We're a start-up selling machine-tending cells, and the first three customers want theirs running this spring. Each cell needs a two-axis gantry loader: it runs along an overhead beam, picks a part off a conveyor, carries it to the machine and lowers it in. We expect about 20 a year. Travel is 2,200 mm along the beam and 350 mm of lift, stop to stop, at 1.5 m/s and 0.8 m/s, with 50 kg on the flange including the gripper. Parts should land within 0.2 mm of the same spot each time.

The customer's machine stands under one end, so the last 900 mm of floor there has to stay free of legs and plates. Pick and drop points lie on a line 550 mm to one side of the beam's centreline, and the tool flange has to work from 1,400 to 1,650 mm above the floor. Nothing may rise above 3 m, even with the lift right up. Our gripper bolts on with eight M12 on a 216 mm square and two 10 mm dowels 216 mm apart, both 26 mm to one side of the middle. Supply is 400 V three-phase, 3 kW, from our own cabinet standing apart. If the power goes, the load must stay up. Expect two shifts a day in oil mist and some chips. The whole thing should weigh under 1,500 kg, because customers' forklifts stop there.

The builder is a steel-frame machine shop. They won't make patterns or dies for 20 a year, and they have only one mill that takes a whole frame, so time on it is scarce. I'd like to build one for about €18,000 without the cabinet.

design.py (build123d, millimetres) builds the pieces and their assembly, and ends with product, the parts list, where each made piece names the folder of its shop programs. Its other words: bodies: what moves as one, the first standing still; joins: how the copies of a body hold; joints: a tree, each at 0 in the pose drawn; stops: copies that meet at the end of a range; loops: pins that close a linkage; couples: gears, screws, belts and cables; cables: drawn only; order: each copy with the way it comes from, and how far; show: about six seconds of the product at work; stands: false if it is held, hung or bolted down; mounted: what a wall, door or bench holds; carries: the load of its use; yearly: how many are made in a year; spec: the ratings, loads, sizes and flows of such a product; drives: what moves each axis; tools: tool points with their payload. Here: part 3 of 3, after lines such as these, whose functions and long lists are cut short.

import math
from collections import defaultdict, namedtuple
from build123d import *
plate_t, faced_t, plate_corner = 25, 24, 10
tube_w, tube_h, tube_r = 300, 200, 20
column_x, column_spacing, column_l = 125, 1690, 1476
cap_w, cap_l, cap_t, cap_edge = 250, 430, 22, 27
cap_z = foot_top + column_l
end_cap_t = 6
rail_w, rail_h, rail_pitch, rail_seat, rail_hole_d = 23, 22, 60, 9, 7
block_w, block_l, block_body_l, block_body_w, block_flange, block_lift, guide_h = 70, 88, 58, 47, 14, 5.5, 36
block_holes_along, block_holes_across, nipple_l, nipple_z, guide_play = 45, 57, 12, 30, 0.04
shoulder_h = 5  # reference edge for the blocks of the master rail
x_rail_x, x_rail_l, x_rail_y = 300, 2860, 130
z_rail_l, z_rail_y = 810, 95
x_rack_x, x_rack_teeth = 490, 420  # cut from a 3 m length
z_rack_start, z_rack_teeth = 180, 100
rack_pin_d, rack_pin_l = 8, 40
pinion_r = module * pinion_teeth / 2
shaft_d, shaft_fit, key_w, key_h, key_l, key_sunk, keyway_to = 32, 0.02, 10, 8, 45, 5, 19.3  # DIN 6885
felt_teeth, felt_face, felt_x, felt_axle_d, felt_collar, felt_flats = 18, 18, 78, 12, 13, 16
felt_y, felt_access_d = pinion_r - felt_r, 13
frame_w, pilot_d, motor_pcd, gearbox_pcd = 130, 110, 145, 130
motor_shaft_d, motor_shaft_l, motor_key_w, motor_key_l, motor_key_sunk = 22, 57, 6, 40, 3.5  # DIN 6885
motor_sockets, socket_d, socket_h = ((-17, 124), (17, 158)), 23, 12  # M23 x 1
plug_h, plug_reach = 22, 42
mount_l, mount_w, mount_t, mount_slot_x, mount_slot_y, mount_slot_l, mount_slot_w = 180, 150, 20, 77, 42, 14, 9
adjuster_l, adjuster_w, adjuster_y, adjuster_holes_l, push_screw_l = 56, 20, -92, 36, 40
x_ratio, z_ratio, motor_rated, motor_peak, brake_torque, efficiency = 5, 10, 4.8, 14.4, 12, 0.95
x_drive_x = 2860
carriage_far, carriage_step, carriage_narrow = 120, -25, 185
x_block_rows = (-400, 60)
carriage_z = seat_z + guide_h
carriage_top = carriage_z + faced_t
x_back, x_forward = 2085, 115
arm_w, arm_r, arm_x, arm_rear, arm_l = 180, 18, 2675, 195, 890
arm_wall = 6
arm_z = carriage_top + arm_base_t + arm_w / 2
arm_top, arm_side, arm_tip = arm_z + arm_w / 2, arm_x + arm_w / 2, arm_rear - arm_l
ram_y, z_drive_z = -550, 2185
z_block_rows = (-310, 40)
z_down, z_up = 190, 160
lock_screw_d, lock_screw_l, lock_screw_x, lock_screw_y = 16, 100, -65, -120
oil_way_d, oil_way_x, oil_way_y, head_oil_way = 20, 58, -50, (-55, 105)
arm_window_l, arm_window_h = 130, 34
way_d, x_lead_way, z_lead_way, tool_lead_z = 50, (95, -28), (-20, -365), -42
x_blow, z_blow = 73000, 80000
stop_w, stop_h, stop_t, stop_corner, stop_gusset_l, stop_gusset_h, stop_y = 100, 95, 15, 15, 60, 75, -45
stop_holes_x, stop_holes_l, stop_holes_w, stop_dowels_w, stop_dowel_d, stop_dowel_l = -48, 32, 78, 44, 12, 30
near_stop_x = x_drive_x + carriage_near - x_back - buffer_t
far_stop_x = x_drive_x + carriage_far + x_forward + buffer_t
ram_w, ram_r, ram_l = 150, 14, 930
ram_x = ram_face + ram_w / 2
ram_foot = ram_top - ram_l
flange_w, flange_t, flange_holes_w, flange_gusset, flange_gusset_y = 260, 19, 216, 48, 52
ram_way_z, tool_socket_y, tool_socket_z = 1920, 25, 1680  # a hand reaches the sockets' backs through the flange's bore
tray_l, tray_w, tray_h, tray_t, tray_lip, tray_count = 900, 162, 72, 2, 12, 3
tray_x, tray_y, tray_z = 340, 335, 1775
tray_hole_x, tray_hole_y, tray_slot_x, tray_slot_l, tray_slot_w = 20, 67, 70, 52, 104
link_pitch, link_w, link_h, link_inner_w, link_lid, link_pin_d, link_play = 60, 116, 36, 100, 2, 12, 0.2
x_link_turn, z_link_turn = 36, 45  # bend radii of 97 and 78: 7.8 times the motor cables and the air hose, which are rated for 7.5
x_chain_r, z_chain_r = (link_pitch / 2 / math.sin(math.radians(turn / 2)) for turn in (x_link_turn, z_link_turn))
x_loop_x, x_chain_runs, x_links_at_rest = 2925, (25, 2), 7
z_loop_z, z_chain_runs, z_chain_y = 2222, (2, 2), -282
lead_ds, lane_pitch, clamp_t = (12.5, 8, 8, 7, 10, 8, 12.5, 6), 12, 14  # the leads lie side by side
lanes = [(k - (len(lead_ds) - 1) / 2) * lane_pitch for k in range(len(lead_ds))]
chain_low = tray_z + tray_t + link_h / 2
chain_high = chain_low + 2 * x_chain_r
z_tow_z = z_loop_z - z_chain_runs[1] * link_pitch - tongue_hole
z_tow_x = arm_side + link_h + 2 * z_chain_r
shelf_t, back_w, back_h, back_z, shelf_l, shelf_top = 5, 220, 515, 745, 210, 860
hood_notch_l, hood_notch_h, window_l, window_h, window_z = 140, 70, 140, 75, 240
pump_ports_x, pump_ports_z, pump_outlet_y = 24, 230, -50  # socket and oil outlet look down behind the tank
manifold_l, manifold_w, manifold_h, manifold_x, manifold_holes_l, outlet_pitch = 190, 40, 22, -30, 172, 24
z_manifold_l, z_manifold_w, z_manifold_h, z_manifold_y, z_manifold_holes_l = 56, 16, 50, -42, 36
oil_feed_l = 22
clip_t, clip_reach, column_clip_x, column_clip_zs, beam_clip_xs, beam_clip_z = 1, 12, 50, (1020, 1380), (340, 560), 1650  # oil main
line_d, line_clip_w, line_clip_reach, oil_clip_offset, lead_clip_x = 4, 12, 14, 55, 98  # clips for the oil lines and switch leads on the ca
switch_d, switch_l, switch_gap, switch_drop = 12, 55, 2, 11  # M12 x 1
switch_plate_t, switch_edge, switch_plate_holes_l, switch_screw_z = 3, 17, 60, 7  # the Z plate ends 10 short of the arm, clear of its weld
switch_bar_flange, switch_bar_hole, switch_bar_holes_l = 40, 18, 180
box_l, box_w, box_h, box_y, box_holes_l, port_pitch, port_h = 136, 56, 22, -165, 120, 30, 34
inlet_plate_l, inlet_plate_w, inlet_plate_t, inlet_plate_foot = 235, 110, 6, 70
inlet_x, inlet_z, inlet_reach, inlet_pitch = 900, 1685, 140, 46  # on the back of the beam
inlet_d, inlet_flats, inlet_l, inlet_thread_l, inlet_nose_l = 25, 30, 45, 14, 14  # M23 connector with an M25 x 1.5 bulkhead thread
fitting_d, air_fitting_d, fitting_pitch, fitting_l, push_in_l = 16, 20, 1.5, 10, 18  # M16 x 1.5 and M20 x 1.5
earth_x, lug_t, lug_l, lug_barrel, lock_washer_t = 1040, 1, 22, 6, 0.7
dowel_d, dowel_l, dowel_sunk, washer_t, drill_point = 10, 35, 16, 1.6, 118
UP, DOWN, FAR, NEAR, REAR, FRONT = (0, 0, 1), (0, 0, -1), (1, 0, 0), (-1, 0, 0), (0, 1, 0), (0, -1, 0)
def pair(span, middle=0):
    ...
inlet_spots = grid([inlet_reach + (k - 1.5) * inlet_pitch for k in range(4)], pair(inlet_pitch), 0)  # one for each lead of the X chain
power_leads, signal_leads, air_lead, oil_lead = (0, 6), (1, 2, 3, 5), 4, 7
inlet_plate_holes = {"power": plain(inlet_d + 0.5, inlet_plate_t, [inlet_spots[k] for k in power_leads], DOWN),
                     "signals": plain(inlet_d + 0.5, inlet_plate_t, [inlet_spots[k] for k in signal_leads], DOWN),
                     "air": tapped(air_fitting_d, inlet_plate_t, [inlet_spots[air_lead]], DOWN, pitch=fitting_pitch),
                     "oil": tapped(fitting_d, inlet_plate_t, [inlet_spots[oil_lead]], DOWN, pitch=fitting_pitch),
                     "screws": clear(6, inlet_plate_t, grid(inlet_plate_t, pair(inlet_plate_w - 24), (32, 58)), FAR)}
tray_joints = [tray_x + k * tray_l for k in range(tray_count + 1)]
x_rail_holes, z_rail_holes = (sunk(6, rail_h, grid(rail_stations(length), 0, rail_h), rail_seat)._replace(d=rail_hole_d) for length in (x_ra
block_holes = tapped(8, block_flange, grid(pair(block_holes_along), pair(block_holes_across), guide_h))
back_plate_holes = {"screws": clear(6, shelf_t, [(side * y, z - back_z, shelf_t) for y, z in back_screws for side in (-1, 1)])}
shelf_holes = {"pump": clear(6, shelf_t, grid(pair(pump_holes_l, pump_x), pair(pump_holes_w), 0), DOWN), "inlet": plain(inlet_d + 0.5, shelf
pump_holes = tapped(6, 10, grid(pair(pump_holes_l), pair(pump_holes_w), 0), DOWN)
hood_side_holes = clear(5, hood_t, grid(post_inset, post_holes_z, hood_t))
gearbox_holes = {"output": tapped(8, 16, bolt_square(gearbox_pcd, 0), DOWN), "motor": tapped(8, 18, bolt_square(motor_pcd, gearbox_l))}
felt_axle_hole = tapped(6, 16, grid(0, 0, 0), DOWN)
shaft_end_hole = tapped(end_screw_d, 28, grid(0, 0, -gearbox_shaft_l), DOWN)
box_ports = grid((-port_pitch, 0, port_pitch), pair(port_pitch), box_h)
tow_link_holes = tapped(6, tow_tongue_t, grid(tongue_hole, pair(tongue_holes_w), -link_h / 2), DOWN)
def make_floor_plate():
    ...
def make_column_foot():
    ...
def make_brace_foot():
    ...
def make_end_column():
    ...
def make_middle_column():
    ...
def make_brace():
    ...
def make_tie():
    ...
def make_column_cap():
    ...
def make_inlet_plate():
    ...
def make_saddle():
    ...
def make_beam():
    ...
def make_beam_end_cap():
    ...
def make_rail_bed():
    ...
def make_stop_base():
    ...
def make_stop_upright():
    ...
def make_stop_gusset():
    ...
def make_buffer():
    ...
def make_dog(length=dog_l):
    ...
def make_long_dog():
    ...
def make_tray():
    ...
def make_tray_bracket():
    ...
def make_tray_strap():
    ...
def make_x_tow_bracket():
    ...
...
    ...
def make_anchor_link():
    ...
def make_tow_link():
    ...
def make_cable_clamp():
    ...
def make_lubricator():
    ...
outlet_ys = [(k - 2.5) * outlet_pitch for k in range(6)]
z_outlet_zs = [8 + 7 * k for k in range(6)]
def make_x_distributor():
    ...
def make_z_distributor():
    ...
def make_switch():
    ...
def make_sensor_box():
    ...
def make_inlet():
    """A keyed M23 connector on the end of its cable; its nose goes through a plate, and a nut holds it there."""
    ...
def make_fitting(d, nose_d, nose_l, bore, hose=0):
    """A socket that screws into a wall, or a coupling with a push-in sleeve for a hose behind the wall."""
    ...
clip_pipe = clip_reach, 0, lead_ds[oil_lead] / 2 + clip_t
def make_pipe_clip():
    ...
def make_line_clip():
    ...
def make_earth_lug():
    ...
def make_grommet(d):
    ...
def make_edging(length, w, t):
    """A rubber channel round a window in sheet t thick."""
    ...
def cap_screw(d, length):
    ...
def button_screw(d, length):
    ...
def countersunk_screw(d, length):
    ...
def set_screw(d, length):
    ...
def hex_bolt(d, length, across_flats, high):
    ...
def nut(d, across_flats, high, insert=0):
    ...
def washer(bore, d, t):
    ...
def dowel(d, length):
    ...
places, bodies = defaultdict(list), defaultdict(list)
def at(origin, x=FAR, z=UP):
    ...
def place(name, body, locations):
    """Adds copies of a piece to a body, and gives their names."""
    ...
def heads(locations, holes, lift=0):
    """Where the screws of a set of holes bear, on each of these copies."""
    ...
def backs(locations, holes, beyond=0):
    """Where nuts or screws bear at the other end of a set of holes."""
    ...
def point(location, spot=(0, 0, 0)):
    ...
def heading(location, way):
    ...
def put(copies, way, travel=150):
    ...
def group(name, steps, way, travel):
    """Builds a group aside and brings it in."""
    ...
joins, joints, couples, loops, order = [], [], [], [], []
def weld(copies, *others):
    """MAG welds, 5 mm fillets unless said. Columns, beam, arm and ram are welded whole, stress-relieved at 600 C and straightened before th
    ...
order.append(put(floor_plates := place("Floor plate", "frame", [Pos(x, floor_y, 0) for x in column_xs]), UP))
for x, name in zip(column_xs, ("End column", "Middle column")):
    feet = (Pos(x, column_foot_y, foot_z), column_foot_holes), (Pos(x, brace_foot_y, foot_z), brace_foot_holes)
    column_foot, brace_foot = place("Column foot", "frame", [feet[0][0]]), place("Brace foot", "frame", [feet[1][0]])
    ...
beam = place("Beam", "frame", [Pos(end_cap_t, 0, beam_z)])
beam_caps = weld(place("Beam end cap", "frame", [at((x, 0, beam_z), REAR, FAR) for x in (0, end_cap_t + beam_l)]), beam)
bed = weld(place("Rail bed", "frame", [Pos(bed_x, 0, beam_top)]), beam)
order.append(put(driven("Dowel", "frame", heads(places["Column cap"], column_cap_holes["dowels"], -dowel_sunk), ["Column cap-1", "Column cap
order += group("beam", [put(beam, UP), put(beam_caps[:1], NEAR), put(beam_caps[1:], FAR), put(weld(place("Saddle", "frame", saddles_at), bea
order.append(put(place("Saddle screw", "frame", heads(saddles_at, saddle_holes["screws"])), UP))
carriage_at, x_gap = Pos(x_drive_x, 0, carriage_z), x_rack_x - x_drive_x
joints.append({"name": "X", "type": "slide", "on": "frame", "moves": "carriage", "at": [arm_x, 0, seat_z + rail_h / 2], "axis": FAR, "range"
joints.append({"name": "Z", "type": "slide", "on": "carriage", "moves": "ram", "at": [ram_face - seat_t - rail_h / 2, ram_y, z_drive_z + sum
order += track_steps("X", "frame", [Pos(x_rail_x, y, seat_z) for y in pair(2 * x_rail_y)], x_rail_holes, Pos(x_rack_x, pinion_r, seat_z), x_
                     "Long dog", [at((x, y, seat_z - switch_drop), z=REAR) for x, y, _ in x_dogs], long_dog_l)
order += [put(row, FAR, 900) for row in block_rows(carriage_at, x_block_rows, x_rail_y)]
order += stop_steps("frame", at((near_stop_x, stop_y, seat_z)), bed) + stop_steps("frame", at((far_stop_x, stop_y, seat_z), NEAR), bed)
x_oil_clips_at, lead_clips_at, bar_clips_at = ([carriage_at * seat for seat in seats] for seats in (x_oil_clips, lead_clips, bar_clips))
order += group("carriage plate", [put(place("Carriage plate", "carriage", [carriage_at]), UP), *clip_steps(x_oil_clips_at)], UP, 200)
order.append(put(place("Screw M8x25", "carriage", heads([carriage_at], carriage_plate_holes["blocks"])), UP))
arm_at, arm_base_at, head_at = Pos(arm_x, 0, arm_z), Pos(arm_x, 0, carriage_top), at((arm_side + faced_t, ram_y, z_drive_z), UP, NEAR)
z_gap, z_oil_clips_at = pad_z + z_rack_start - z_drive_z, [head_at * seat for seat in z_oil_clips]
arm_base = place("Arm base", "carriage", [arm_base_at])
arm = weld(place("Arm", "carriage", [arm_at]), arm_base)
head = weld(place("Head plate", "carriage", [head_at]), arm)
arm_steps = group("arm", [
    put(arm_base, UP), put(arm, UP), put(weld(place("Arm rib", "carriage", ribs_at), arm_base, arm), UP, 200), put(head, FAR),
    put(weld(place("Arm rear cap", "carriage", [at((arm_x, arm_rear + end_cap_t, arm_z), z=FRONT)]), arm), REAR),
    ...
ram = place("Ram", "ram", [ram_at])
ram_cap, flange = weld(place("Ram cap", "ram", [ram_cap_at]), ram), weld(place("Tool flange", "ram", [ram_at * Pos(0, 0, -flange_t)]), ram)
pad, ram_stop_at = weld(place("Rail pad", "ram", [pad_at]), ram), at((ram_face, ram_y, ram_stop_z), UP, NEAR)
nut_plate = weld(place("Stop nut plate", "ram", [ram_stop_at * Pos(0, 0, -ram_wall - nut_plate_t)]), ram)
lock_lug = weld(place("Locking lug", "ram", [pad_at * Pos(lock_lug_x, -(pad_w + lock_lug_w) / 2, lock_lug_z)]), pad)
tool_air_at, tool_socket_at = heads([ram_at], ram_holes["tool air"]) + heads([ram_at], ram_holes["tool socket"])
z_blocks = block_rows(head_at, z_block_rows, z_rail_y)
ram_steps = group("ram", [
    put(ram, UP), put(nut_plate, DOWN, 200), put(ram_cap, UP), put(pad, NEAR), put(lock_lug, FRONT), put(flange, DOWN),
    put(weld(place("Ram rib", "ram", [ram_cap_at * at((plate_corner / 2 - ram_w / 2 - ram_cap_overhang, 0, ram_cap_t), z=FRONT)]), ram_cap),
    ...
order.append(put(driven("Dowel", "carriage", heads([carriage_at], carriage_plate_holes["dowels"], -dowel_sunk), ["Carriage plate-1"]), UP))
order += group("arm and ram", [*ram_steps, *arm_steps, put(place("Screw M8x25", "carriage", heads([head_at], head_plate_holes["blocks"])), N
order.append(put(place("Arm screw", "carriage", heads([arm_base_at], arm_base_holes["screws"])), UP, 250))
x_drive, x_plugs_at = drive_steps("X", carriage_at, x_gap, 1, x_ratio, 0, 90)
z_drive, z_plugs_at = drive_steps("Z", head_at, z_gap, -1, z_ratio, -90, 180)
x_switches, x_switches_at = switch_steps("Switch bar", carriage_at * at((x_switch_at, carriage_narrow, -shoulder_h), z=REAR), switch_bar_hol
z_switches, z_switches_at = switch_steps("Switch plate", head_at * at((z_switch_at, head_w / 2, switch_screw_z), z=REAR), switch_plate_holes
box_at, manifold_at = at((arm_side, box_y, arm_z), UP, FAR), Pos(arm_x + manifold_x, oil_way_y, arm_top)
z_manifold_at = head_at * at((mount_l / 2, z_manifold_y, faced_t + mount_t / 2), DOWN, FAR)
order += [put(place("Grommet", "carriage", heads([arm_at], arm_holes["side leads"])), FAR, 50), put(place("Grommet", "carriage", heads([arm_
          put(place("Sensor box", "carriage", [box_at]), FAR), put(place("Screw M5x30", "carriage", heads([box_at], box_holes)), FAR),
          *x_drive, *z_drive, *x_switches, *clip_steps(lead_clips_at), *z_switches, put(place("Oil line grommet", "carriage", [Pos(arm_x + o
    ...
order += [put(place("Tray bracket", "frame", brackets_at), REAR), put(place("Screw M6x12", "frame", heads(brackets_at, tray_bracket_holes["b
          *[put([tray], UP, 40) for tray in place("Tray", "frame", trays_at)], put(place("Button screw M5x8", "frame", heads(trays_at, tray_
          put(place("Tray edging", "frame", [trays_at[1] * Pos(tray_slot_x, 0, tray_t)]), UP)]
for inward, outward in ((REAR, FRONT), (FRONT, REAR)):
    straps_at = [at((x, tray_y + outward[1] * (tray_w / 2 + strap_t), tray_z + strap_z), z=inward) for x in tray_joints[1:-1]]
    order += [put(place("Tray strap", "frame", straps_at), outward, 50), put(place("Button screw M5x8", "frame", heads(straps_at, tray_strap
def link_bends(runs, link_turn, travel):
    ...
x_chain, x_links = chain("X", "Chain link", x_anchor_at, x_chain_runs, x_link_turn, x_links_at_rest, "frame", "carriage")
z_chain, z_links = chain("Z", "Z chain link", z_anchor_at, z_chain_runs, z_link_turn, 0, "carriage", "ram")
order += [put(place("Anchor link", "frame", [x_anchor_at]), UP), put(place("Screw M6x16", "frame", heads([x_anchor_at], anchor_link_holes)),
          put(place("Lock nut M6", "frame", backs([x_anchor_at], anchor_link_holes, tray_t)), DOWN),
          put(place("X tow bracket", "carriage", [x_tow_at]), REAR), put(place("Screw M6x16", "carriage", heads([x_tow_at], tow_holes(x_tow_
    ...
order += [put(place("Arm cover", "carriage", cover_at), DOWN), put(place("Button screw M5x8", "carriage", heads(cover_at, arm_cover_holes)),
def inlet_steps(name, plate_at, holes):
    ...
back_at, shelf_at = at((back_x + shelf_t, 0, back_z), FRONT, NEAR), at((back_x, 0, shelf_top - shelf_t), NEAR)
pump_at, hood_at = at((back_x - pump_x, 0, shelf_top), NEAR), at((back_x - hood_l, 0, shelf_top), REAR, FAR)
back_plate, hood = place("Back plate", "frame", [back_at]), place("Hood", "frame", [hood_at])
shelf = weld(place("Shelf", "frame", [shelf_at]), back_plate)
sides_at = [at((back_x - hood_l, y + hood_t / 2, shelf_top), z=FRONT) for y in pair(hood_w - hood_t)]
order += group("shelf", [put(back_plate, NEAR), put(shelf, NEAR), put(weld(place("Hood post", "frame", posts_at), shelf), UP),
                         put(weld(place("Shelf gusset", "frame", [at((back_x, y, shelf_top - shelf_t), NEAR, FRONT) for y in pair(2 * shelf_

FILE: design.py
order += [put(place("Screw M6x12", "frame", heads([back_at], back_plate_holes["screws"])), NEAR), *inlet_steps("Signal inlet", shelf_at, shelf_holes["inlet"]),
          put(place("Lubricator", "frame", [pump_at]), NEAR, 250), put(place("Screw M6x12", "frame", heads([shelf_at], shelf_holes["pump"])), DOWN),
          *group("hood", [put(hood, UP), put(weld(place("Hood side", "frame", sides_at), hood), FAR, 250)], NEAR, 250),
          put(place("Button screw M5x8", "frame", heads(sides_at[:1], hood_side_holes)), FRONT), put(place("Button screw M5x8", "frame", backs(sides_at[1:], hood_side_holes)), REAR)]

# Every lead of the X chain ends in its own connector on the inlet plate, so it is changed whole, and none runs through a column or the beam.
inlet_plate_at = at((inlet_x, tube_w / 2, inlet_z), REAR, FAR)
lug_at = at((earth_x, tube_w / 2 + lock_washer_t, inlet_z), NEAR, REAR)
clips_at = [at((column_x + column_clip_x, tube_w / 2, z), FAR, REAR) for z in column_clip_zs] + [at((x, tube_w / 2, beam_clip_z), DOWN, REAR) for x in beam_clip_xs]
order += [put(place("Inlet plate", "frame", [inlet_plate_at]), REAR), put(place("Screw M6x12", "frame", heads([inlet_plate_at], inlet_plate_holes["screws"])), REAR),
          *inlet_steps("Power inlet", inlet_plate_at, inlet_plate_holes["power"]), *inlet_steps("Signal inlet", inlet_plate_at, inlet_plate_holes["signals"]),
          put(place("Air coupling", "frame", heads([inlet_plate_at], inlet_plate_holes["air"])) + place("Oil coupling", "frame", heads([inlet_plate_at], inlet_plate_holes["oil"])), NEAR),
          put(place("Pipe clip", "frame", clips_at), REAR), put(place("Button screw M5x8", "frame", [clip_at * Pos(0, 0, clip_t) for clip_at in clips_at]), REAR),
          put(place("Earth lock washer", "frame", [lug_at * Pos(0, 0, -lock_washer_t)]), REAR), put(place("Earth lug", "frame", [lug_at]), REAR),
          put(place("Earth screw", "frame", [lug_at * Pos(0, 0, lug_t)]), REAR)]


# ---------------------------------------------------------------- cables, air hose and oil lines
def via(body, *stations):
    return [[body, list(spot), list(way)] for spot, way in stations]


def along_chain(links, lane):
    return [[body, point(link_at, (link_pitch / 2, lane, -link_lid)), heading(link_at, FAR)] for body, link_at in links]


def trunk(k, start=inlet_plate_t + inlet_l):
    """Lead k of eight, from the back of its inlet through the tray's floor and the X chain into the arm."""
    lane, slot_x = lanes[k], tray_joints[1] + tray_slot_x
    x, y, z = point(inlet_plate_at, (*inlet_spots[k][:2], start))
    return (via("frame", ((x, y, z), FAR), ((x + 30, y, z), FAR), ((slot_x - 140, tray_y + lane, z), FAR), ((slot_x - 75, tray_y + lane, inlet_z + 10), (0.98, 0, 0.2)),
                ((slot_x, tray_y + lane, tray_z - 5), (0.5, 0, 0.87)), ((slot_x + 50, tray_y + lane, chain_low), FAR))
            + along_chain(x_links, lane)
            + via("carriage", ((arm_x - lane, arm_rear + 36, chain_high), FRONT), ((arm_x - lane, arm_rear - 20, chain_high), FRONT)))


def down_the_arm(lead, y):
    return lead + via("carriage", ((lead[-1][1][0], y, chain_high), FRONT))


def to_plug(plug_at):
    return via("carriage", (point(plug_at, (plug_reach, 0, plug_h)), heading(plug_at, NEAR)))


def to_x_motor(lead, plug_at, lift):
    hole = arm_side - arm_wall, x_lead_way[0], arm_z + x_lead_way[1] + lift
    return down_the_arm(lead, hole[1] + hole[0] - lead[-1][1][0]) + via("carriage", (hole, FAR)) + to_plug(plug_at)


def to_z_motor(lead, plug_at, aside):
    x, y, z = point(plug_at, (plug_reach, 0, plug_h))
    hole = arm_x + z_lead_way[0] - 6, z_lead_way[1] + aside, arm_top
    return down_the_arm(lead, hole[1] + 110) + via("carriage", (hole, UP), ((x + 60, y + 70 + aside, z - 40), (-0.8, -0.3, 0.5))) + to_plug(plug_at)


def to_tool(lead, lane, socket_at):
    y, z, end = z_chain_y - lane, arm_z + tool_lead_z - 6, point(socket_at, (0, 0, -fitting_l))
    return (down_the_arm(lead, y + 65) + via("carriage", ((arm_side - 22, y, z), FAR), ((arm_side + link_h / 2, y, z + 40), UP)) + along_chain(z_links, lane)
            + via("ram", ((z_tow_x - link_h / 2, y, z_tow_z - 30), DOWN), ((ram_x, ram_y + ram_w / 2, ram_way_z + lane), FRONT), ((ram_x, end[1], ram_way_z - 100), DOWN),
                  ((ram_x, end[1], end[2] + 45), DOWN), ((end[0] - push_in_l, *end[1:]), FAR), (end, FAR)))


def to_port(switch_at, port, *stations):
    return via("carriage", (point(switch_at, (0, 0, switch_l)), REAR), *stations, (point(box_at, (*port[:2], box_h + port_h)), NEAR))


def under_clip(clip_at, lane):
    """Through a line clip, in lane -1, 0 or 1 from its screw outward."""
    return [(point(clip_at, (line_clip_reach + lane * line_d, y, line_d / 2)), heading(clip_at, REAR)) for y in pair(line_clip_w)]


def oil_ring(k):
    """The place of oil line k among the six that share a hole."""
    return 5 * math.cos(k * math.pi / 3), 5 * math.sin(k * math.pi / 3)


def oil_points(carrier_at, rows, rail_y):
    """Where the five lines of an axis end, and which way they run there: four blocks and the felt pinion's axle."""
    reach, z = block_l / 2 + nipple_l, nipple_z - guide_h
    ends = [((x - way[0] * reach, y, z), way) for x, way in zip(rows, (NEAR, FAR)) for y in pair(2 * rail_y)]
    ends.append(((felt_x, felt_y - felt_flats / 2, z), REAR))
    return [(point(carrier_at, spot), heading(carrier_at, way)) for spot, way in ends]


def from_distributor(k):
    a, b = oil_ring(k)
    return via("carriage", (point(manifold_at, (manifold_w / 2 + fitting_l, outlet_ys[k], manifold_h / 2)), FAR), ((arm_x + oil_way_x + a - 16, oil_way_y + b, arm_top + 13), FAR),
               ((arm_x + oil_way_x + a, oil_way_y + b, arm_top - 3), DOWN))


def x_oil_line(k, end):
    near, rear, far = x_oil_clips_at
    held = under_clip(*((near, 0), (rear, 1), (far, -1), (rear, -1), (far, 0))[k])
    (x, y, _), z, way = from_distributor(k)[-1][1], end[0][2], held[0][1]
    past_pinion = [((x_drive_x + felt_x - 45, y, z), FAR)] if end[1][1] else []
    return from_distributor(k) + via("carriage", ((x, y, z + 10), DOWN), ((x + way[0] * 16, y + way[1] * 16, z - 6), way), *held, *past_pinion, end)


def z_outlet(k):
    return point(z_manifold_at, (0, z_manifold_l / 2 + fitting_l, z_outlet_zs[k]))


def z_oil_line(k, end):
    (a, b), (x, _, top), gap_x = oil_ring(k), z_outlet(k), end[0][0]
    y, z, fall_y = ram_y + head_oil_way[1] + a, z_drive_z + head_oil_way[0] + b, ram_y + mount_w / 2 + 15 + 5 * k
    below, over_rack = z_oil_clips_at
    if end[1][1]:  # round the pinion's hub to the felt pinion
        onward = [((gap_x + 3, y - 16, z), FRONT), *under_clip(over_rack, 1), ((gap_x, ram_y - 50, z_drive_z + 15), UP)]
    elif end[0][1] > ram_y + rail_w:
        onward = [((gap_x + 3, y, z + 16 * end[1][2]), end[1])] + under_clip(below, 0) * (end[1][2] < 0)
    else:
        onward = [((gap_x + 3, y - 16, z), FRONT), *under_clip(over_rack, min(end[1][2], 0))]
    return via("carriage", (z_outlet(k), REAR), ((x, fall_y - 20, top), REAR), ((x, fall_y, top - 25), DOWN), ((x - 8, y, z + 20), DOWN),
               ((arm_side + 2, y, z), FAR), ((gap_x - 13, y, z), FAR), *onward, end)


def cable(d, finish, through):
    return {"d": d, "finish": finish, "through": through}


def x_switch_lead(k, switch_at, port):
    """Clipped under the switch bar's flange, led round its edge in a short bow that stays off the tray, and clipped over the far end of the carriage plate."""
    (x, y, z), lane = point(switch_at, (0, 0, switch_l)), k - 1
    on_bar = [station for clip_at in bar_clips_at[k:] for station in under_clip(clip_at, lane)]
    on_plate = [station for clip_at in lead_clips_at for station in under_clip(clip_at, -lane)]
    edge = carriage_narrow + switch_bar_flange + 5, carriage_z - shoulder_h - switch_plate_t - line_d / 2
    rise = [((x + 16, y + 14, z + 6), (0.9, 0, 0.4)), *on_bar, ((x_drive_x + 12 * k, *edge), (0.9, 0, 0.3))] if on_bar else [((x + 15, *edge), (0.3, 0, 0.9))]
    return to_port(switch_at, port, *rise, ((on_plate[0][0][0] - 15, carriage_narrow, carriage_top + line_d), (0.5, -0.85, 0)), *on_plate)


pump_socket, pump_outlet = (point(shelf_at, (pump_ports_x, y, shelf_t + pump_ports_z)) for y in (0, pump_outlet_y))
clipped = [(point(clip_at, clip_pipe), heading(clip_at, FRONT)) for clip_at in clips_at]
riser_x, oil_main_z = clipped[0][0][0], shelf_top + hood_notch_h / 2

# Out through the hood's rear notch, up the back of the column, round its cap and along the beam
oil_main = via("frame", (pump_outlet, DOWN), ((*pump_outlet[:2], oil_main_z + 35), DOWN), ((pump_outlet[0], pump_outlet[1] + 35, oil_main_z), REAR), ((pump_outlet[0], tube_w / 2 - 25, oil_main_z), REAR),
               ((pump_outlet[0] + 35, tube_w / 2 + 10, oil_main_z), FAR), ((riser_x - 50, tube_w / 2 + 10, oil_main_z), FAR), *clipped[:2],
               *[((riser_x, cap_l / 2 + 12, z), UP) for z in (cap_z, cap_z + 2 * cap_t)], *clipped[2:], (point(inlet_plate_at, (*inlet_spots[oil_lead][:2], -oil_feed_l)), FAR))
cables = [
    cable(lead_ds[0], "black rubber", to_x_motor(trunk(0), x_plugs_at[0], -8)),  # X motor and brake
    cable(lead_ds[1], "dark grey rubber", to_x_motor(trunk(1), x_plugs_at[1], 8)),  # X encoder
    cable(lead_ds[2], "dark grey rubber", down_the_arm(trunk(2), box_y + 40) + via("carriage", (point(box_at, (0, 0, -port_h)), FAR))),  # sensor trunk
    cable(lead_ds[3], "dark grey rubber", to_tool(trunk(3), lanes[3], tool_socket_at)),  # tool signals
    cable(lead_ds[air_lead], "blue plastic", to_tool(trunk(air_lead, fitting_l), lanes[air_lead], tool_air_at)),  # tool air
    cable(lead_ds[5], "dark grey rubber", to_z_motor(trunk(5), z_plugs_at[1], 8)),  # Z encoder
    cable(lead_ds[6], "black rubber", to_z_motor(trunk(6), z_plugs_at[0], -8)),  # Z motor and brake
    cable(lead_ds[oil_lead], "white plastic", oil_main),
    cable(lead_ds[oil_lead], "white plastic", down_the_arm(trunk(oil_lead, fitting_l), oil_way_y + 75) + via("carriage", (point(manifold_at, (0, 0, -oil_feed_l)), UP))),  # oil main in the chain
    cable(7, "dark grey rubber", via("frame", (point(shelf_at, (pump_ports_x, 0, shelf_t + inlet_l)), UP), (pump_socket, UP))),  # lubricator supply
    cable(4, "green plastic", via("frame", (point(inlet_plate_at, (inlet_spots[0][0] - 13, inlet_spots[0][1], 25)), FRONT), (point(lug_at, (lug_l, 0, lug_barrel / 2)), FAR))),  # protective earth; it starts at the inlet's earth contact
    *[cable(line_d, "black rubber", x_switch_lead(k, switch_at, port)) for k, (switch_at, port) in enumerate(zip(x_switches_at, box_ports[::2]))],
    *[cable(4, "black rubber", to_port(switch_at, port, ((arm_side + 85, box_y - 45, arm_z + port[0]), REAR))) for switch_at, port in zip(z_switches_at, box_ports[1::2])],
    *[cable(line_d, "white plastic", x_oil_line(k, end)) for k, end in enumerate(oil_points(carriage_at, x_block_rows, x_rail_y))],
    cable(4, "white plastic", from_distributor(5) + via("carriage", ((arm_x + 40, oil_way_y - 60, arm_top - 50), FRONT), ((arm_x + z_lead_way[0] + 12, z_lead_way[1] + 50, arm_top - 50), FRONT),
                                                        ((arm_x + z_lead_way[0] + 12, z_lead_way[1], arm_top), UP), ((arm_side - 30, ram_y + 115, z_outlet(5)[2] - 30), (0.4, -0.4, 0.8)), (z_outlet(5), FRONT))),
    *[cable(line_d, "white plastic", z_oil_line(k, end)) for k, end in enumerate(oil_points(head_at, z_block_rows, z_rail_y))],
]


# ---------------------------------------------------------------- the loading cycle
def pose(x, z):
    """Both axes, and the chain links as they roll with them."""
    values = {"X": x, "Z": z}
    for axis, runs, turn, at_rest in (("X", x_chain_runs, x_link_turn, x_links_at_rest), ("Z", z_chain_runs, z_link_turn, 0)):
        bends = list(enumerate(zip(link_bends(runs, turn, values[axis]), link_bends(runs, turn, 0))))
        values.update({f"{axis} link {k + 1}": round(now - drawn, 4) for k, (now, drawn) in bends[at_rest:]})
    return values


def cycle(moves, rate=12):
    steps, start = [], (0, 0)
    for *end, seconds in moves:
        count = round(seconds * rate)
        for k in range(1, count + 1):
            share = (1 - math.cos(math.pi * k / count)) / 2
            steps.append({"move": pose(*[round(a + (b - a) * share, 1) for a, b in zip(start, end)]), "seconds": 1 / rate, "steady": True})
        start = end
    return steps


def laid(name, piece):
    return [location * piece for location in places[name]]


if __name__ == "__main__":
    assembly = Compound(children=[
        *laid("Floor plate", make_floor_plate()),  # Floor plate
        *laid("Column foot", make_column_foot()),  # Column foot
        *laid("Brace foot", make_brace_foot()),  # Brace foot
        *laid("End column", make_end_column()),  # End column
        *laid("Middle column", make_middle_column()),  # Middle column
        *laid("Brace", make_brace()),  # Brace
        *laid("Tie", make_tie()),  # Tie
        *laid("Column cap", make_column_cap()),  # Column cap
        *laid("Back plate", make_back_plate()),  # Back plate
        *laid("Shelf", make_shelf()),  # Shelf
        *laid("Shelf gusset", make_shelf_gusset()),  # Shelf gusset
        *laid("Hood post", make_hood_post()),  # Hood post
        *laid("Hood", make_hood()),  # Hood
        *laid("Hood side", make_hood_side()),  # Hood side
        *laid("Tray bracket", make_tray_bracket()),  # Tray bracket
        *laid("Tray strap", make_tray_strap()),  # Tray strap
        *laid("Stop base", make_stop_base()),  # Stop base
        *laid("Stop upright", make_stop_upright()),  # Stop upright
        *laid("Stop gusset", make_stop_gusset()),  # Stop gusset
        *laid("X tow bracket", make_x_tow_bracket()),  # X tow bracket
        *laid("Z tow bracket", make_z_tow_bracket()),  # Z tow bracket
        *laid("Inlet plate", make_inlet_plate()),  # Inlet plate
        *laid("Saddle", make_saddle()),  # Saddle
        *laid("Beam", make_beam()),  # Beam
        *laid("Beam end cap", make_beam_end_cap()),  # Beam end cap
        *laid("Rail bed", make_rail_bed()),  # Rail bed
        *laid("Gearbox plate", make_gearbox_plate()),  # Gearbox plate
        *laid("Tray", make_tray()),  # Tray
        *laid("Carriage plate", make_carriage_plate()),  # Carriage plate
        *laid("Arm base", make_arm_base()),  # Arm base
        *laid("Arm", make_arm()),  # Arm
        *laid("Arm rear cap", make_arm_rear_cap()),  # Arm rear cap
        *laid("Arm tip cap", make_arm_tip_cap()),  # Arm tip cap
        *laid("Arm cover", make_arm_cover()),  # Arm cover
        *laid("Arm rib", make_arm_rib()),  # Arm rib
        *laid("Head plate", make_head_plate()),  # Head plate
        *laid("Upper gusset", make_upper_gusset()),  # Upper gusset
        *laid("Lower gusset", make_lower_gusset()),  # Lower gusset
        *laid("Ram", make_ram()),  # Ram
        *laid("Rail pad", make_rail_pad()),  # Rail pad
        *laid("Stop nut plate", make_stop_nut_plate()),  # Stop nut plate
        *laid("Locking lug", make_locking_lug()),  # Locking lug
        *laid("Ram cap", make_ram_cap()),  # Ram cap
        *laid("Ram rib", make_ram_rib()),  # Ram rib
        *laid("Tool flange", make_tool_flange()),  # Tool flange
        *laid("Flange gusset", make_flange_gusset()),  # Flange gusset
        *laid("Adjuster", make_adjuster()),  # Adjuster
        *laid("Locking sleeve", make_locking_sleeve()),  # Locking sleeve
        *laid("Dog", make_dog()),  # Dog
        *laid("Long dog", make_long_dog()),  # Long dog
        *laid("Switch plate", make_switch_plate()),  # Switch plate
        *laid("Switch bar", make_switch_bar()),  # Switch bar
        *laid("End washer", make_end_washer()),  # End washer
        *laid("Pinion", make_pinion()),  # Pinion
        *laid("Buffer", make_buffer()),  # Buffer
        *laid("Top buffer", make_top_buffer()),  # Top buffer
        *laid("X rail", make_rail(x_rail_l, x_rail_holes)),  # X rail
        *laid("Z rail", make_rail(z_rail_l, z_rail_holes)),  # Z rail
        *laid("Guide block", make_guide_block()),  # Guide block
        *laid("X rack", make_rack(x_rack_teeth)),  # X rack
        *laid("Z rack", make_rack(z_rack_teeth)),  # Z rack
        *laid("Felt axle", make_felt_axle()),  # Felt axle
        *laid("Felt pinion", make_felt_pinion()),  # Felt pinion
        *laid("X gearbox", make_gearbox_housing()),  # X gearbox
        *laid("X gearbox output", make_gearbox_output()),  # X gearbox output
        *laid("X gearbox input", make_gearbox_input()),  # X gearbox input
        *laid("X motor", make_motor_case()),  # X motor
        *laid("X motor rotor", make_motor_rotor()),  # X motor rotor
        *laid("Z gearbox", make_gearbox_housing()),  # Z gearbox
        *laid("Z gearbox output", make_gearbox_output()),  # Z gearbox output
        *laid("Z gearbox input", make_gearbox_input()),  # Z gearbox input
        *laid("Z motor", make_motor_case()),  # Z motor
        *laid("Z motor rotor", make_motor_rotor()),  # Z motor rotor
        *laid("Motor plug", make_motor_plug()),  # Motor plug
        *laid("Encoder plug", make_motor_plug()),  # Encoder plug
        *laid("Pinion key", make_key(key_w, key_h, key_l)),  # Pinion key
        *laid("Motor key", make_key(motor_key_w, motor_key_w, motor_key_l)),  # Motor key
        *laid("Chain link", make_chain_link(x_link_turn)),  # Chain link
        *laid("Z chain link", make_chain_link(z_link_turn)),  # Z chain link
        *laid("Anchor link", make_anchor_link()),  # Anchor link
        *laid("Tow link", make_tow_link()),  # Tow link
        *laid("Cable clamp", make_cable_clamp()),  # Cable clamp
        *laid("Lubricator", make_lubricator()),  # Lubricator
        *laid("X oil distributor", make_x_distributor()),  # X oil distributor
        *laid("Z oil distributor", make_z_distributor()),  # Z oil distributor
        *laid("Switch", make_switch()),  # Switch
        *laid("Sensor box", make_sensor_box()),  # Sensor box
        *laid("Power inlet", make_inlet()),  # Power inlet
        *laid("Signal inlet", make_inlet()),  # Signal inlet
        *laid("Inlet nut", nut(inlet_d, inlet_flats, 4)),  # Inlet nut
        *laid("Air coupling", make_fitting(air_fitting_d, 19, 34, 7, lead_ds[air_lead])),  # Air coupling
        *laid("Oil coupling", make_fitting(fitting_d, 13, oil_feed_l, 4, lead_ds[oil_lead])),  # Oil coupling
        *laid("Pipe clip", make_pipe_clip()),  # Pipe clip
        *laid("Line clip", make_line_clip()),  # Line clip
        *laid("Tool socket", make_fitting(fitting_d, 15, 20, 11)),  # Tool socket
        *laid("Earth lug", make_earth_lug()),  # Earth lug
        *laid("Earth lock washer", washer(6.4, 11, lock_washer_t)),  # Earth lock washer
        *laid("Grommet", make_grommet(way_d)),  # Grommet
        *laid("Oil line grommet", make_grommet(oil_way_d)),  # Oil line grommet
        *laid("Arm edging", make_edging(arm_window_l, arm_window_h, end_cap_t)),  # Arm edging
        *laid("Tray edging", make_edging(tray_slot_l, tray_slot_w, tray_t)),  # Tray edging
        *laid("Levelling jack", set_screw(20, 60)),  # Levelling jack
        *laid("Foot screw", cap_screw(16, 60)),  # Foot screw
        *laid("Foot nut", nut(16, 24, 14.8)),  # Foot nut
        *laid("Saddle screw", cap_screw(16, 30)),  # Saddle screw
        *laid("Arm screw", cap_screw(12, 30)),  # Arm screw
        *laid("Stop screw", cap_screw(12, 40)),  # Stop screw
        *laid("Rail screw", cap_screw(6, 25)),  # Rail screw
        *laid("Screw M8x40", cap_screw(8, 40)),  # Screw M8x40
        *laid("Screw M8x25", cap_screw(8, 25)),  # Screw M8x25
        *laid("Screw M6x30", cap_screw(6, 30)),  # Screw M6x30
        *laid("Screw M6x16", cap_screw(6, 16)),  # Screw M6x16
        *laid("Screw M6x12", cap_screw(6, 12)),  # Screw M6x12
        *laid("Screw M5x50", cap_screw(5, 50)),  # Screw M5x50
        *laid("Screw M5x30", cap_screw(5, 30)),  # Screw M5x30
        *laid("Screw M5x12", cap_screw(5, 12)),  # Screw M5x12
        *laid("Button screw M5x8", button_screw(5, 8)),  # Button screw M5x8
        *laid("End screw", countersunk_screw(12, 30)),  # End screw
        *laid("Push screw", hex_bolt(8, push_screw_l, 13, 5.3)),  # Push screw
        *laid("Earth screw", hex_bolt(6, 12, 10, 4)),  # Earth screw
        *laid("Locking screw", hex_bolt(lock_screw_d, lock_screw_l, 24, 10)),  # Locking screw
        *laid("Push screw nut", nut(8, 13, 4)),  # Push screw nut
        *laid("Switch nut", nut(12, 18, 6)),  # Switch nut
        *laid("Lock nut M6", nut(6, 10, 5.2, 1.8)),  # Lock nut M6
        *laid("Washer M8", washer(8.4, 16, washer_t)),  # Washer M8
        *laid("Dowel", dowel(dowel_d, dowel_l)),  # Dowel
        *laid("Stop dowel", dowel(stop_dowel_d, stop_dowel_l)),  # Stop dowel
        *laid("Rack pin", dowel(rack_pin_d, rack_pin_l)),  # Rack pin
    ])


# ---------------------------------------------------------------- product
def made(finish, *names, material="mild steel S235"):
    return {name: {"folder": name.lower().replace(" ", "_"), "material": material, "finish": finish} for name in names}


def unit(bought, material, finish, grams, *threads):
    return {"bought": bought, "material": material, "finish": finish, "grams": grams, "threads": list(threads)}


def thread(male, d, pitch, start, end):
    return {"male": male, "d": d, "pitch": pitch, "from": list(start), "to": list(end)}


def wall_thread(d, length=fitting_l):
    return thread(True, d, fitting_pitch, (0, 0, 0), (0, 0, -length))


def taps(*sets):
    return [thread(False, h.thread, h.pitch, spot, Vector(spot) - Vector(h.face) * h.thread_depth) for h in sets for spot in h.spots]


def drive_units(axis, ratio):
    motor = f"AC servo motor 130 frame 400 V 1.5 kW {motor_rated} N m 3000 rpm with thermal protector, multi-turn absolute encoder and spring-applied 24 V brake {brake_torque} N m"
    gearbox = f"planetary gearbox size 115, {ratio}:1, 5 arcmin"
    sockets = [thread(True, socket_d, 1, (x, frame_w / 2, z), (x, frame_w / 2 + socket_h, z)) for x, z in motor_sockets]
    return {f"{axis} motor": unit(motor, "aluminium A380", WHITE, 7000, *sockets), f"{axis} motor rotor": unit(motor, "steel C45", "steel", 2600),
            f"{axis} gearbox": unit(gearbox, "steel C45", WHITE, 5200, *taps(*gearbox_holes.values())),
            f"{axis} gearbox output": unit(gearbox, "alloy steel 42CrMo4", "steel", 2300, *taps(shaft_end_hole)), f"{axis} gearbox input": unit(gearbox, "alloy steel 42CrMo4", "steel", 500)}


def servo(axis, ratio, speed):
    newtons = ratio * efficiency / (pinion_r / 1000)
    return {"joint": axis, "by": [f"{axis} motor-1", f"{axis} motor rotor-1"], "rated": round(motor_rated * newtons), "peak": round(motor_peak * newtons), "speed": speed, "brake": True}


BLUE, GREY, LILAC, MAGENTA, GREEN = "#6a6ad2 paint", "#7c7c7c paint", "#b394bd paint", "#cc0a72 paint", "#2fae35 paint"
LIME, TEAL, PURPLE, WHITE, BLACK = "#7fcb62 paint", "#3fa58e paint", "#9a5fa8 paint", "#e6e6e6 paint", "blackened steel"
FELT, CHAIN = "felt lubrication pinion module 2, 18 teeth, on its oil-fed axle", "#c2c4d2 plastic"

product = {
    "name": "Two-axis overhung gantry loader",
    "yearly": 20,
    "pieces": {
        **made(BLUE, "Floor plate"),
        **made(GREY, "Column foot", "Brace foot", "End column", "Middle column", "Brace", "Tie", "Column cap", "Inlet plate", "Back plate", "Shelf", "Shelf gusset"),
        **made(GREY, "Hood post", "Hood", "Hood side", "Tray bracket", "Tray strap", "Stop base", "Stop upright", "Stop gusset", "X tow bracket", "Z tow bracket"),
        **made(LILAC, "Saddle", "Beam", "Beam end cap"),
        **made(MAGENTA, "Rail bed", "Gearbox plate"),
        **made(GREEN, "Tray"),
        **made(LIME, "Carriage plate"),
        **made(TEAL, "Arm base", "Arm", "Arm rear cap", "Arm tip cap", "Arm cover", "Arm rib", "Head plate", "Upper gusset", "Lower gusset"),
        **made(PURPLE, "Ram", "Rail pad", "Stop nut plate", "Locking lug", "Ram cap", "Ram rib", "Tool flange", "Flange gusset"),
        **made(BLACK, "Adjuster", "Locking sleeve", "Dog", "Long dog", "Switch plate", "Switch bar", "End washer"),
        **made("steel", "Pinion", material="case-hardening steel 16MnCr5"),
        **made("#c9c916 plastic", "Buffer", "Top buffer", material="TPU"),  # cast polyurethane plate, 95 Shore A
        **drive_units("X", x_ratio),
        **drive_units("Z", z_ratio),
        "X rail": unit(f"profile rail size 25, {x_rail_l} long", "bearing steel 100Cr6", "#4c5866 paint", 9200),
        "Z rail": unit(f"profile rail size 25, {z_rail_l} long", "bearing steel 100Cr6", "#4c5866 paint", 2600),
        "Guide block": unit("flanged ball guide block size 25, sealed, with oil fitting", "bearing steel 100Cr6", "steel", 600, *taps(block_holes)),  # its balls run on the rail; they aren't drawn
        "X rack": unit(f"hardened and ground rack module 2, 24 x 24, {x_rack_teeth} teeth, with pin holes", "steel C45", "steel", 10500),
        "Z rack": unit(f"hardened and ground rack module 2, 24 x 24, {z_rack_teeth} teeth, with pin holes", "steel C45", "steel", 2500),
        "Felt axle": unit(FELT, "steel C45", "zinc steel", 40, *taps(felt_axle_hole)),
        "Felt pinion": unit(FELT, "felt", "white felt", 6),
        "Pinion key": unit("parallel key DIN 6885 A 10x8x45", "steel C45", "steel", 27),
        "Motor key": unit("parallel key DIN 6885 A 6x6x40", "steel C45", "steel", 11),
        "Motor plug": unit("keyed right-angle plug M23, 5 poles and earth, 630 V 20 A", "zinc", "nickel", 110, thread(False, socket_d, 1, (0, 0, 0), (0, 0, socket_h - 2))),
        "Encoder plug": unit("keyed right-angle signal plug M23, 17 poles, 7 A, shielded", "zinc", "nickel", 110, thread(False, socket_d, 1, (0, 0, 0), (0, 0, socket_h - 2))),
        "Chain link": unit(f"closed energy chain link 28 x 100, pitch {link_pitch}, bend radius {x_chain_r:.0f}", "PA6-GF30", CHAIN, 85),
        "Z chain link": unit(f"closed energy chain link 28 x 100, pitch {link_pitch}, bend radius {z_chain_r:.0f}", "PA6-GF30", CHAIN, 85),
        "Anchor link": unit("energy chain end bracket 28 x 100 with pins and strain relief", "PA6-GF30", "dark grey plastic", 90),
        "Tow link": unit("energy chain end bracket 28 x 100 with eyes, M6 inserts and strain relief", "PA6-GF30", "dark grey plastic", 110, *taps(tow_link_holes)),
        "Cable clamp": unit("slit strain-relief clamp for the energy chain, eight leads", "rubber EPDM", "black rubber", 45),
        "Lubricator": unit("electric oil lubricator 2 l, 24 V 30 W, with timer, gauge, level switch and M6 inserts", "PA6", "#c4d6dc plastic", 4500, *taps(pump_holes)),
        "X oil distributor": unit("metering oil distributor, 5 metered outlets and a through port", "aluminium 6061-T6", "dark grey paint", 480),
        "Z oil distributor": unit("metering oil distributor, 5 outlets", "aluminium 6061-T6", "aluminium", 150),
        "Switch": unit("inductive proximity sensor M12 x 1, PNP normally closed, 24 V, 4 mm range", "brass C360", "nickel", 30, thread(True, switch_d, 1, (0, 0, 0), (0, 0, switch_l - 5))),
        "Sensor box": unit("sensor junction box 24 V with six keyed M12 plugs and a 12-pole trunk plug", "PBT-GF30 V0", "black plastic", 260),
        "Power inlet": unit("keyed bulkhead connector M23 with cable gland, 5 poles and earth, 630 V 20 A", "zinc", "nickel", 120, wall_thread(inlet_d, inlet_thread_l)),
        "Signal inlet": unit("keyed bulkhead connector M23 with cable gland, 17 poles, 7 A, with a coding for each lead", "zinc", "nickel", 110, wall_thread(inlet_d, inlet_thread_l)),
        "Inlet nut": unit("gland lock nut M25 x 1.5", "brass C360", "nickel", 10, thread(False, inlet_d, fitting_pitch, (0, 0, 0), (0, 0, 4))),
        "Air coupling": unit("bulkhead air coupling M20 x 1.5 with a push-in fitting for 10 mm hose", "brass C360", "nickel", 110, wall_thread(air_fitting_d)),
        "Oil coupling": unit("bulkhead push-in union M16 x 1.5 for 6 mm oil line", "brass C360", "nickel", 60, wall_thread(fitting_d)),
        "Pipe clip": unit("P-clip for 6 mm line", "steel DC01", "zinc steel", 3),
        "Line clip": unit("one-hole saddle clip for up to three 4 mm lines", "steel DC01", "zinc steel", 3),
        "Tool socket": unit("keyed panel socket M12, 8 poles, 24 V 2 A", "brass C360", "nickel", 35, wall_thread(fitting_d)),
        "Earth lug": unit("crimp ring lug DIN 46234 6-6", "copper", "nickel", 2),
        "Earth lock washer": unit("serrated lock washer DIN 6798 A 6.4", "spring steel", "zinc steel", 0.4),
        "Grommet": unit("open grommet for a 50 mm hole", "rubber EPDM", "black rubber", 8),
        "Oil line grommet": unit("open grommet for a 20 mm hole", "rubber EPDM", "black rubber", 2),
        "Arm edging": unit("edge-protection channel for 6 mm plate, cut to length", "rubber EPDM", "black rubber", 8),
        "Tray edging": unit("edge-protection channel for 2 mm sheet, cut to length", "rubber EPDM", "black rubber", 5),
        "Levelling jack": {"bought": "ISO4026 M20x60"},
        "Foot screw": {"bought": "ISO4762 M16x60"},
        "Foot nut": {"bought": "ISO4032 M16"},
        "Saddle screw": {"bought": "ISO4762 M16x30"},
        "Arm screw": {"bought": "ISO4762 M12x30"},
        "Stop screw": {"bought": "ISO4762 M12x40"},
        "Rail screw": {"bought": "ISO4762 M6x25"},
        "Screw M8x40": {"bought": "ISO4762 M8x40"},
        "Screw M8x25": {"bought": "ISO4762 M8x25"},
        "Screw M6x30": {"bought": "ISO4762 M6x30"},
        "Screw M6x16": {"bought": "ISO4762 M6x16"},
        "Screw M6x12": {"bought": "ISO4762 M6x12"},
        "Screw M5x50": {"bought": "ISO4762 M5x50"},
        "Screw M5x30": {"bought": "ISO4762 M5x30"},
        "Screw M5x12": {"bought": "ISO4762 M5x12"},
        "Button screw M5x8": {"bought": "ISO7380 M5x8"},
        "End screw": {"bought": "ISO10642 M12x30"},
        "Push screw": {"bought": "ISO4017 M8x40"},
        "Earth screw": {"bought": "ISO4017 M6x12"},
        "Locking screw": {"bought": "ISO4017 M16x100"},
        "Push screw nut": {"bought": "ISO4035 M8"},
        "Switch nut": {"bought": "ISO4035 M12x1"},
        "Lock nut M6": {"bought": "ISO7040 M6"},
        "Washer M8": {"bought": "ISO7089 M8"},
        "Dowel": {"bought": "ISO2338 10x35"},
        "Stop dowel": {"bought": "ISO2338 12x30"},
        "Rack pin": {"bought": "ISO2338 8x40"},
    },
    "bodies": dict(bodies),
    "joins": joins,
    "joints": joints,  # X and Z run from buffer to buffer; the controller keeps them inside the overtravel switches
    "loops": loops,
    "couples": couples,
    "stops": [{"joint": "X", "at": -x_back, "between": ["Carriage plate-1", "Buffer-1"]}, {"joint": "X", "at": x_forward, "between": ["Carriage plate-1", "Buffer-2"]},
              {"joint": "Z", "at": -z_down, "between": ["Top buffer-1", "Head plate-1"]}, {"joint": "Z", "at": z_up, "between": ["Buffer-3", "Head plate-1"]}],
    "drives": [servo("X", x_ratio, 1500), servo("Z", z_ratio, 800)],
    "tools": [{"on": "Tool flange-1", "at": [ram_x, ram_y, ram_foot - flange_t], "payload_kg": 50}],
    "carries": [{"on": ["Tool flange-1"], "newtons": 490}],
    # The cabinet stands apart (400 V three-phase behind its isolator and a 16 A breaker); its cables plug into the inlets on the beam and under the lubricator.
    #   400 V from each servo drive, 4.5 A rated, 13.5 A peak, and its 24 V 0.9 A brake output, fused 2 A: a power inlet each, 4 x 1.5 + 2 x 1 mm2, motor and brake of X and of Z.
    #   5 V 0.2 A from each drive's encoder input: a signal inlet each, one shielded cable to the encoder and the winding's thermal protector, which trips the drive.
    #   24 V from the cabinet's 10 A supply, through a breaker and a signal inlet for each branch:
    #     0.5 A: sensor trunk, 0.25 mm2, to the sensor box and its six switches (0.1 A), which go to the drives' own slow-down and limit inputs;
    #     2 A, for supply and PLC outputs together: tool cable, 8 x 0.34 mm2, to the 2 A socket on the ram;
    #     2 A: lubricator cable, 4 x 0.75 mm2 (PLC output, 1.3 A, and level input).
    #   Protective earth: a core in each motor cable, and from the power inlet to the lug on the beam.
    #   The PLC moves one axis at a time and speeds up at no more than 2 m/s2 on X and 3 m/s2 on Z, which keeps the whole loader under 3 kW.
    #   A slow-down switch makes its drive brake at peak torque to creep (X 250, Z 150 mm/s), whatever the PLC asks; the overtravel switch stops it.
    #   The cell's stop buttons and gate switches open the two-channel safety relay: stop category 1 (SS1). Both drives brake at peak torque into their resistors
    #   (X 0.23 s and 175 mm, Z 0.08 s and 34 mm); after 0.3 s the relay cuts their torque (STO) and both brakes close.
    #   On a power cut or a drive fault the brakes close at once: X stops within 240 mm, Z within 70.
    "cables": cables,
    "order": order,
    # Pick at the overhung end, lift, carry along the beam, set down, lift and return.
    "show": cycle([(0, -170, 0.6), (0, 140, 0.75), (-2000, 140, 2.25), (-2000, -170, 0.75), (-2000, 0, 0.6), (0, 0, 2.25)]),
    "stands": False,
    "mounted": floor_plates,  # six M20 site anchors each, set once the beam is dowelled to both columns
    "spec": {"grams": 1150000,
             "volts": 400, "watts": 3000,
             # The payload lifted at 3 m/s2, the X drive's peak force on its buffers, X running into its stops at full speed, and the ram falling onto its top buffer
             "loads": [{"on": "Tool flange-1", "newtons": 640, "way": DOWN}, {"on": "Buffer-1", "newtons": 2280, "way": NEAR}, {"on": "Buffer-2", "newtons": 2280, "way": FAR},
                       *[{"on": copy, "newtons": x_blow, "way": way, "at": [x, stop_y, carriage_z + faced_t / 2]} for copy, x, way in (("Stop upright-1", near_stop_x, NEAR), ("Stop upright-2", far_stop_x, FAR))],
                       {"joint": "Z", "newtons": z_blow}]},  # on Z it acts between ram and head
}
